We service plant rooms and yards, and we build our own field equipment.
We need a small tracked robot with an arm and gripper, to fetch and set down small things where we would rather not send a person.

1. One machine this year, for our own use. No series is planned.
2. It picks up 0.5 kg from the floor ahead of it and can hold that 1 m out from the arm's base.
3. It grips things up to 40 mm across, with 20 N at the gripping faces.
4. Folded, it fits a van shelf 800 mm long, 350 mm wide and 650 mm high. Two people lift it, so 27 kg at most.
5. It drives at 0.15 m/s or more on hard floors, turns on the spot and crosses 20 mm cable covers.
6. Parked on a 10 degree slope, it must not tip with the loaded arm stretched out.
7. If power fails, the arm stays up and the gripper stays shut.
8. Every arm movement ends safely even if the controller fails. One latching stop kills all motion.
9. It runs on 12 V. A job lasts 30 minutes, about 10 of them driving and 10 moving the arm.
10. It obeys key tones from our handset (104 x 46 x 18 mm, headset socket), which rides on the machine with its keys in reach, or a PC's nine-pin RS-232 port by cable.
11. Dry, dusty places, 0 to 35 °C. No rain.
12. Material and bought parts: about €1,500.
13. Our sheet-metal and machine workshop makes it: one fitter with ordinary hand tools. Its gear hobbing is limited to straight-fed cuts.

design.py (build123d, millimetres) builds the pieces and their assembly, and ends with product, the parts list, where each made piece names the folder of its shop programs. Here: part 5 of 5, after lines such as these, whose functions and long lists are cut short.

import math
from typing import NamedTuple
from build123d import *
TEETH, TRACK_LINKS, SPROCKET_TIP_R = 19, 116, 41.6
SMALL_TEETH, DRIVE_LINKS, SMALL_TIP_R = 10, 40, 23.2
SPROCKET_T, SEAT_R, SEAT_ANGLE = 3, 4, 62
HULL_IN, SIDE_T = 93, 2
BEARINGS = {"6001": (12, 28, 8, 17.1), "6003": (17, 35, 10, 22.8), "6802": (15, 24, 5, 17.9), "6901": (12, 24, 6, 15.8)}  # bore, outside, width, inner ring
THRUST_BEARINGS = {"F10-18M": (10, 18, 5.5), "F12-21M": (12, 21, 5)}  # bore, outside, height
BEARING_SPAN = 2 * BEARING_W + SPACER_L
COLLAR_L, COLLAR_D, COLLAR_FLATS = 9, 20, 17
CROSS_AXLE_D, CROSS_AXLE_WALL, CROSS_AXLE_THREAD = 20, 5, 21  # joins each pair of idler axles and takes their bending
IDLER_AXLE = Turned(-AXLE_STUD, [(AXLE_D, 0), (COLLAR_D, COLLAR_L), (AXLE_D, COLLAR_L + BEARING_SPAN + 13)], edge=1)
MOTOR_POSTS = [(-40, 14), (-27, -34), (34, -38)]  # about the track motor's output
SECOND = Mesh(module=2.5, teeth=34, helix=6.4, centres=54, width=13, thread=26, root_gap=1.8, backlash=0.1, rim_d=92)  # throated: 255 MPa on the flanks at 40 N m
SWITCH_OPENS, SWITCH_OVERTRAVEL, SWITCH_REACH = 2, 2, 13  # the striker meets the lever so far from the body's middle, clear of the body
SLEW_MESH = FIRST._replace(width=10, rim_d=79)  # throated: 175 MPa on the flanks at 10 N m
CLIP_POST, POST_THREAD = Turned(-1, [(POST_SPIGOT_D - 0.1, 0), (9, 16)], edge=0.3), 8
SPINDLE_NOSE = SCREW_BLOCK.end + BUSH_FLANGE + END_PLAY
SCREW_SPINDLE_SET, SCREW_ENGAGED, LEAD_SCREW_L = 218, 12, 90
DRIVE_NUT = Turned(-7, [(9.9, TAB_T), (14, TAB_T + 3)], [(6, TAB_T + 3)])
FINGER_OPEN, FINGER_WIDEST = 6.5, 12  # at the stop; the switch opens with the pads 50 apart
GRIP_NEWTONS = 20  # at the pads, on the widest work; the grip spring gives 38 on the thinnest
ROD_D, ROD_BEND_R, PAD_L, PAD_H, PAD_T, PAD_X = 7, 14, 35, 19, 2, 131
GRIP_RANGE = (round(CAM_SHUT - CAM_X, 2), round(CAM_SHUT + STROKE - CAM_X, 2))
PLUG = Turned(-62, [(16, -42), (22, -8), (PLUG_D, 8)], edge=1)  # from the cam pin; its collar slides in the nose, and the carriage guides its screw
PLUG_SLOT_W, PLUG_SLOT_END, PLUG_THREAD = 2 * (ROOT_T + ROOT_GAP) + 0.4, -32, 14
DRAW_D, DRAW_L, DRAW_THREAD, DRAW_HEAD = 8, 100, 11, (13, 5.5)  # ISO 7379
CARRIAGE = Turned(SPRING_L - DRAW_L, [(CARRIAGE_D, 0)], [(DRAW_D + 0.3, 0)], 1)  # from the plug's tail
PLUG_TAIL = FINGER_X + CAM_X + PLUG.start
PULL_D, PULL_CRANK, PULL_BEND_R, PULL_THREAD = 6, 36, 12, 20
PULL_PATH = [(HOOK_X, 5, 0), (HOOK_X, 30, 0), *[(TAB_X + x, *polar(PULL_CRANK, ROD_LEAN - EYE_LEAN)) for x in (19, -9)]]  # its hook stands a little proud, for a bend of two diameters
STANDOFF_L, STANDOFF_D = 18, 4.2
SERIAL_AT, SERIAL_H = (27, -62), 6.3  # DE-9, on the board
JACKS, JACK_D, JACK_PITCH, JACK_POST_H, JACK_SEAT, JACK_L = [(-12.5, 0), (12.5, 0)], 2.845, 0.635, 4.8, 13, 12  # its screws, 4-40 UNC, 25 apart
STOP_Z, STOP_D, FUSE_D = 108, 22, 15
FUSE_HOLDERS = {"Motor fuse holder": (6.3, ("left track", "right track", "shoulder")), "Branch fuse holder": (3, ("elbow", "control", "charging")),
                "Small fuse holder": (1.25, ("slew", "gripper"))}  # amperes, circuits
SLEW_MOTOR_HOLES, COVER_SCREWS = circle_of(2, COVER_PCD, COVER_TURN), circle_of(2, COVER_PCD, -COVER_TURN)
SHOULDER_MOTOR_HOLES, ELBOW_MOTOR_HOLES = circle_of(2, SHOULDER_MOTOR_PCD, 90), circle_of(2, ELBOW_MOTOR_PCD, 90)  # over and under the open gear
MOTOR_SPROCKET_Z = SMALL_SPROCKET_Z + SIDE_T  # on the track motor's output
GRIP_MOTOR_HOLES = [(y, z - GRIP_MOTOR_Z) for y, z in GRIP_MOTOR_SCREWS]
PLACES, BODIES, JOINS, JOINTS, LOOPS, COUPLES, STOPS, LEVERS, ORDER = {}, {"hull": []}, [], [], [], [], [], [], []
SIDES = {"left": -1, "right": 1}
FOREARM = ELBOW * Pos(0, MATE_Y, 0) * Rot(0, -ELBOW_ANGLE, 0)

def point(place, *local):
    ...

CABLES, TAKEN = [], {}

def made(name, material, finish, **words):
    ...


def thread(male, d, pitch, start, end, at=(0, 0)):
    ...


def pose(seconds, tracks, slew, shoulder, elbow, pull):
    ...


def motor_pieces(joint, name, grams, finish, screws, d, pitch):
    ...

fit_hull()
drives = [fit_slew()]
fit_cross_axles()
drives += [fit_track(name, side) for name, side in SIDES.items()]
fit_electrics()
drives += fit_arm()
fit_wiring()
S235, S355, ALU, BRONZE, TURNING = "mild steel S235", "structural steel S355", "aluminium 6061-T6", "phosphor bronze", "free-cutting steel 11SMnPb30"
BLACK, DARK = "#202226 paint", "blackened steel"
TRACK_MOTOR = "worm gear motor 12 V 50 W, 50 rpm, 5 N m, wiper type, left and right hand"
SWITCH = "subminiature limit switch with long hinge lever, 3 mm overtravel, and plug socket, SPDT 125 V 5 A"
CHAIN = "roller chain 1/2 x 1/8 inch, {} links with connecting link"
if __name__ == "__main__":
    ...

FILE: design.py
    WHEEL = "throated worm wheel DIN 3975, CuSn12, module {0.module}, {0.teeth} teeth, single start, right hand, centres {0.centres}; bored and drilled by the seller"
    axle_threads = [thread(False, 12, 1.75, way * HULL_IN, way * (HULL_IN - CROSS_AXLE_THREAD)) for way in (-1, 1)]
    pieces = {}
    for name in ("Chain guide", "Cross member", "Post socket", "Post tube", "Tube cap", "Pivot hub", "Lower tube", "Elbow lug", "Shoulder web", "Worm block", "Elbow block",
                 "Motor bracket", "Worm hanger", "Elbow motor plate", "Hanger", "Forearm tube", "Nose", "Rail", "Strap", "Cradle", "Gripper motor plate", "Screw block",
                 "Finger root", "Pad", "Stop sleeve", "Hanger cover", "Nut plate"):
        pieces |= made(name, S235, BLACK)
    for name in ("Side plate", "Bridge", "Shoulder cheek", "Elbow cheek", "Shoulder lug", "Finger rod"):
        pieces |= made(name, S355, BLACK)
    for name in ("Bearing spacer", "End washer", "Pivot washer"):
        pieces |= made(name, TURNING, DARK)
    for name in ("Drive shaft", "Spindle", "Slew worm", "Motor worm", "Tailed worm", "Joint worm"):
        pieces |= made(name, "steel C45", DARK)
    for name in ("Shoulder shaft", "Elbow shaft"):
        pieces |= made(name, "steel C45", "zinc steel")
    for name in ("Idler hub", "Drive housing", "Slew housing", "Foot housing", "Worm carrier", "Sleeve", "Drum cap"):
        pieces |= made(name, ALU, BLACK)
    pieces |= {
        **made("Floor tray", "steel DC01", BLACK),
        **made("Rear panel", "steel DC01", BLACK),
        **made("Cross axle", ALU, BLACK, threads=axle_threads),
        **made("Rear axle", S235, BLACK, threads=axle_threads),
        **made("Tail weight", S235, BLACK),
        **made("Clip post", S235, BLACK, threads=[thread(False, 4, 0.7, CLIP_POST.end, CLIP_POST.end - POST_THREAD)]),
        **made("Side cover", "aluminium 5052-H32", BLACK),
        **made("Bearing cover", "aluminium 5052-H32", BLACK),
        **made("Pivot pin", "steel C45", DARK),
        **made("Front drum", ALU, "aluminium"),
        **made("Idler axle", "steel C45", "zinc steel", threads=[thread(True, 12, 1.75, IDLER_AXLE.start, -2.7), thread(True, 12, 1.75, IDLER_AXLE.end, COLLAR_L + BEARING_SPAN - 1)]),
        **made("Sprocket", "steel C45", DARK),
        **made("Small sprocket", "steel C45", DARK),
        **made("Battery strap", "aluminium 5052-H32", "aluminium"),
        **made("Phone strap", "aluminium 5052-H32", "aluminium"),
        **made("Control board", "FR4", "green plastic"),
        **made("Open gear", BRONZE, "#6b6a66 tin"),
        **made("Pivot bush", BRONZE, "bronze"),
        **made("Bush", BRONZE, "bronze"),
        **made("Small bush", BRONZE, "bronze"),
        **made("Tab", S235, "zinc steel"),
        **made("Screw spindle", TURNING, "zinc steel", threads=[thread(False, 6, 1, SPINDLE_NOSE, SPINDLE_NOSE - SCREW_ENGAGED - 2)]),
        **made("Drive nut", "brass C360", "brass", threads=[thread(False, 6, 1, DRIVE_NUT.start, DRIVE_NUT.end)]),
        **made("Finger spacer", "brass C360", "brass"),
        **made("Plug", ALU, "aluminium", threads=[thread(False, 6, 1, PLUG.start, PLUG.start + PLUG_THREAD)]),
        **made("Carriage", "acetal (POM)", "black plastic"),
        **made("Grip spring", "spring steel", "steel"),
        **made("Pad facing", "rubber NBR", "black rubber"),
        **made("Pull rod", "alloy steel 42CrMo4", DARK,
               threads=[{"male": True, "d": 6, "pitch": 1, "from": PULL_PATH[-1], "to": [PULL_PATH[-1][0] + PULL_THREAD, *PULL_PATH[-1][1:]]}]),
        "Track chain": {"bought": CHAIN.format(TRACK_LINKS), "material": "steel", "finish": DARK, "grams": 480},
        "Drive chain": {"bought": CHAIN.format(DRIVE_LINKS), "material": "steel", "finish": DARK, "grams": 165},
        "Snap ring": {"bought": "snap ring SW 35", "material": "spring steel", "finish": DARK, "flexible": True},
        "Worm ring": {"bought": "snap ring SW 15", "material": "spring steel", "finish": DARK, "flexible": True},
        "Shim rings": {"bought": "shim rings DIN 988 12 x 18, a pack of 1 mm, chosen to suit", "material": "steel", "finish": "steel"},
        "Worm wheel": {"bought": WHEEL.format(SECOND), "material": BRONZE, "finish": BLACK},
        "Slew gear": {"bought": WHEEL.format(SLEW_MESH), "material": BRONZE, "finish": "bronze"},
        **{f"{name.capitalize()} track motor": {"bought": TRACK_MOTOR, "material": "steel", "finish": "zinc steel", "grams": 950,
                                                "threads": [thread(False, 6, 1, 0, side * 14, at) for at in MOTOR_POSTS]} for name, side in SIDES.items()},
        "Track motor output": {"bought": TRACK_MOTOR, "material": "steel", "finish": "steel", "grams": 40, "threads": [thread(True, 8, 1.25, -1.5, MOTOR_SPROCKET_Z + SPROCKET_T - 0.3)]},
        **motor_pieces("Slew", "flat gear motor 12 V 12 W, 150 rpm, 0.4 N m", 520, "zinc steel", SLEW_MOTOR_HOLES, 4, 0.7),
        **motor_pieces("Shoulder", "DC motor 12 V 40 W, 3000 rpm, 0.13 N m, blower type", 1300, BLACK, SHOULDER_MOTOR_HOLES, 5, 0.8),
        **motor_pieces("Elbow", "DC motor 12 V 15 W, 3000 rpm, 0.05 N m, with ball bearings", 520, BLACK, ELBOW_MOTOR_HOLES, 3, 0.5),
        **motor_pieces("Gripper", "spur gear motor 12 V 10 W, 500 rpm, 0.15 N m", 600, "#2b3038 paint", GRIP_MOTOR_HOLES, 4, 0.7),
        **{f"Bearing {size} {ring}": {"bought": f"BEARING {size}"} for size in BEARINGS for ring in ("inner", "outer")},
        **{f"Bearing {size} {part}": {"bought": f"ball thrust bearing {size}", "material": "bearing steel 100Cr6", "finish": "steel"}
           for size in THRUST_BEARINGS for part in ("seat", "runner")},
        "Limit switch": {"bought": SWITCH, "material": "PBT-GF30", "finish": "black plastic", "grams": 2},
        "Switch lever": {"bought": SWITCH, "material": "stainless spring steel 301", "finish": "steel", "flexible": True},
        "Relay": {"bought": "car relay 12 V 30 A, changeover, five blades, with mounting tab", "material": "PA6", "finish": "#24262c plastic", "grams": 33},
        "Relay terminals": {"bought": "five-way relay plug with 6.3 mm receptacles", "material": "PA6", "finish": "#c9c5b2 plastic", "grams": 10},
        "Contactor": {"bought": "power relay 12 V 70 A, make contact, coil resistor, with mounting tab", "material": "PA6", "finish": "#24262c plastic", "grams": 38},
        "Contactor terminals": {"bought": "four-way relay plug with 9.5 and 6.3 mm receptacles", "material": "PA6", "finish": "#c9c5b2 plastic", "grams": 12},
        "Battery": {"bought": "sealed lead battery 12 V 7 Ah", "material": "ABS", "finish": "#303236 plastic", "grams": 2100},
        "Phone": {"bought": "mobile phone with headset socket and its own cell", "material": "ABS", "finish": "#4a5260 plastic", "grams": 85},
        "Battery pad": {"bought": "self-adhesive foam tape 6 mm, 60 x 130", "material": "foam", "finish": "black foam"},
        "Phone pad": {"bought": "double-sided foam tape 5 mm, 20 x 36", "material": "foam", "finish": "black foam"},
        "Grommet": {"bought": "grommet for a 20 mm hole", "material": "rubber", "finish": "black rubber"},
        "Cord grip": {"bought": "snap-in cord grip for a 15 mm hole, cable 9 to 11", "material": "PA6", "finish": "black plastic"},
        "Stop button": {"bought": "latching stop button 22 mm, 12 V 10 A", "material": "PA6", "finish": "red plastic", "grams": 45, "threads": [thread(True, STOP_D, 1, -14, 0)]},
        "Stop button nut": {"bought": "panel nut M22x1", "material": "PA6", "finish": "black plastic", "threads": [thread(False, STOP_D, 1, 0, 5)]},
        "Fuse holder": {"bought": "covered fuse holder with 30 A blade fuse", "material": "PA6", "finish": "black plastic", "grams": 15},
        **{name: {"bought": f"panel fuse holder with {amps} A slow fuse 6.3 x 32", "material": "bakelite", "finish": "black plastic", "grams": 15, "threads": [thread(True, FUSE_D, 1, -12, 0)]}
           for name, (amps, _) in FUSE_HOLDERS.items()},
        "Fuse holder nut": {"bought": "panel nut M15x1", "material": "PA6", "finish": "black plastic", "threads": [thread(False, FUSE_D, 1, 0, 5)]},
        "Serial socket": {"bought": "D-sub DE-9 board socket, upright, with board locks and 4-40 jack posts", "material": "steel", "finish": "zinc steel", "grams": 8,
                          "threads": [thread(False, JACK_D, JACK_PITCH, SERIAL_H + JACK_POST_H, SERIAL_H, at) for at in JACKS]},
        "Serial plug": {"bought": "D-sub DE-9 male plug with hood", "material": "ABS", "finish": "#8f969c plastic", "grams": 22},
        "Jack screw": {"bought": "D-sub jack screw 4-40 UNC", "material": "steel", "finish": "zinc steel", "threads": [thread(True, JACK_D, JACK_PITCH, -JACK_L, 6 - JACK_L)]},
        "PC plug": {"bought": "D-sub DE-9 female plug with hood and jack screws", "material": "ABS", "finish": "#8f969c plastic", "grams": 22},
        "Tether clip": {"bought": "P-clip for 5.5 mm cable", "material": "PA6", "finish": "black plastic"},
        "Harness clip": {"bought": "P-clip for 7 mm cable", "material": "PA6", "finish": "black plastic"},
        "Connector": {"bought": "in-line connector, plug and socket, 2 to 9 poles", "material": "PA6", "finish": "#d8d4c4 plastic", "grams": 3},
        "Tape": {"bought": "PVC insulating tape, 19 mm", "material": "PVC", "finish": "black plastic", "flexible": True},
        "Standoff M3x18": {"bought": f"STANDOFF M3x{STANDOFF_L}"},
        "Lead screw": {"bought": f"ROD M6x{LEAD_SCREW_L}"},  # grade 10.9
        "Shoulder screw": {"bought": f"shoulder screw ISO 7379 {DRAW_D} x {DRAW_L}, M6", "material": "steel", "finish": DARK, "threads": [thread(True, 6, 1, -DRAW_THREAD, 0)]},
        **{f"Spring pin {size}": {"bought": f"spring pin ISO 8752 {size}", "material": "spring steel", "finish": DARK} for size in ("3x16", "5x12", "5x28")},
        **{f"Dowel {size}": {"bought": f"ISO2338 {size}", "finish": DARK} for size in ("3x24", "3x30", "5x32", "6x50", "8x50")},
        **{f"Screw {size}": {"bought": f"ISO7045 {size}"} for size in ("M2x12", "M3x6")},
        **{f"Screw {size}": {"bought": f"ISO4762 {size}", "finish": DARK} for size in ("M3x8", "M3x12", "M4x8", "M4x10", "M4x16", "M5x8", "M5x12")},
        **{f"Screw {size}": {"bought": f"ISO7380 {size}", "finish": DARK} for size in ("M4x5", "M4x6", "M6x12", "M8x16")},
        **{f"Bolt {size}": {"bought": f"ISO4017 {size}", "finish": DARK} for size in ("M6x12", "M8x35")},
        "Set screw M4x4": {"bought": "ISO4026 M4x4"},
        "Nut M12": {"bought": "ISO4032 M12"},
        "Press nut M4": {"bought": "CLINCH M4"},
        "Lock nut M8": {"bought": "ISO7040 M8"},
        "Nut M10": {"bought": "ISO4032 M10", "finish": DARK},
        **{f"Thin nut M{d}": {"bought": f"ISO4035 M{d}"} for d in (6, 8)},
        **{f"Washer M{d}": {"bought": f"ISO7089 M{d}"} for d in (6, 8)},
    }

    widest = GRIP_RANGE[1] - SWITCH_OVERTRAVEL
    product = {
        "name": "Tracked mobile manipulator",
        "yearly": 1,
        "pieces": pieces,
        "bodies": BODIES,
        # Screws, set screws and plain nuts on what turns or shakes are set with medium threadlocker, for which there is no join
        "joins": JOINS,
        "joints": JOINTS,
        "loops": LOOPS,
        "stops": STOPS,
        "followers": [{"joint": "give", "between": ["Plug-1", "Carriage-1"], "toward": -1}, *LEVERS],
        "springs": [{"copy": "Grip spring-1", "from": ["plug", point(FOREARM, PLUG_TAIL - DRAW_L, 0, 0)], "to": ["slider", point(FOREARM, PLUG_TAIL + CARRIAGE.start, 0, 0)]}],
        "couples": COUPLES,
        "drives": drives,
        "tools": [{"on": "Pad-1", "at": point(PLACES["Pad facing"][0]), "payload_kg": 0.5}],
        "order": ORDER,
        # The chains bear on the floor and the listed sprockets run on them; each side has its own motor, and the two steer by their difference
        "rolls": {"along": [-1, 0, 0], "wheels": [[f"{name} {where} roller", f"Sprocket-{k}"] for name, ks in zip(SIDES, ((2, 3), (6, 7))) for where, k in zip(("front", "rear"), ks)], "driven_by": "left rear roller"},
        # Rails: 12 V from the battery's tab through the 30 A main fuse, 18 mm away, to blade 30 of the 70 A contactor (4 mm2). From there:
        #   motors: its blade 87 feeds a slow fuse for each motor in the rear panel, and that the blades 87 of the motor's two relays (1.5 mm2);
        #   control: 12 V, 1 A through the 3 A control fuse and the stop button to the contactor's coil, the board and, by the board, blade 86 of every relay;
        #   5 V, 0.1 A from the board's L7805; the charging lead, through its own 3 A fuse. The stop button drops the contactor and every relay.
        #   Minus goes to the blades 87a and the earth bolt (2.5 mm2); for shoulder and elbow by way of a shunt on the board (J1).
        # Each motor hangs between blades 30 of two 30 A relays (BRIDGES), which short and so brake it when both are at rest; the controller rests 0.3 s
        # before it reverses. Motors, 1.5 mm2, running, stalled and fuse: tracks 4, 16 and 6.3 A each, by the rear grommets; slew 1, 3 and 1.25 A, by the right
        # front one; shoulder 5, 20 and 6.3 A, elbow 2, 8 and 3 A, gripper 1, 3 and 1.25 A, by the front grommets and the arm's harness. The controller drops
        # the shoulder at 7 A and the elbow at 3 A, the slew after 6 s one way and the gripper after 4 s. The gripper doesn't stall: its spring gives until the switch opens.
        # Coils, 0.13 A, 0.35 mm2: blade 85 to a BC337 by headers J2 and J3.
        # Limit switches, J4: each has its own input, and lies in the emitter lead of the coil that drives toward it, so it stops that way without the controller.
        # Phone: headset socket to J5; it runs on its own cell. PC: the tether to the DE-9 socket.
        "cables": CABLES,
        "show": [pose(1.2, 300, 0, 0, 0, 0), pose(1.8, 300, 0, 119, 13, widest), pose(0.7, 300, 0, 119, 13, GRIP_RANGE[0] / 2), pose(0.8, 300, -15, 90, 55, GRIP_RANGE[0] / 2),
                 pose(0.8, 300, -30, 119, 13, GRIP_RANGE[0] / 2), pose(0.5, 300, -30, 119, 13, widest), pose(1.6, 0, 0, 0, 0, 0)],
        "spec": {"grams": 22200, "volts": 12,
                 "work": [{"drive": "lead screw", "by": "motor", "out": "left finger", "travel": FINGER_WIDEST, "newtons": GRIP_NEWTONS * PAD_X, "rated": 150}]},
    }
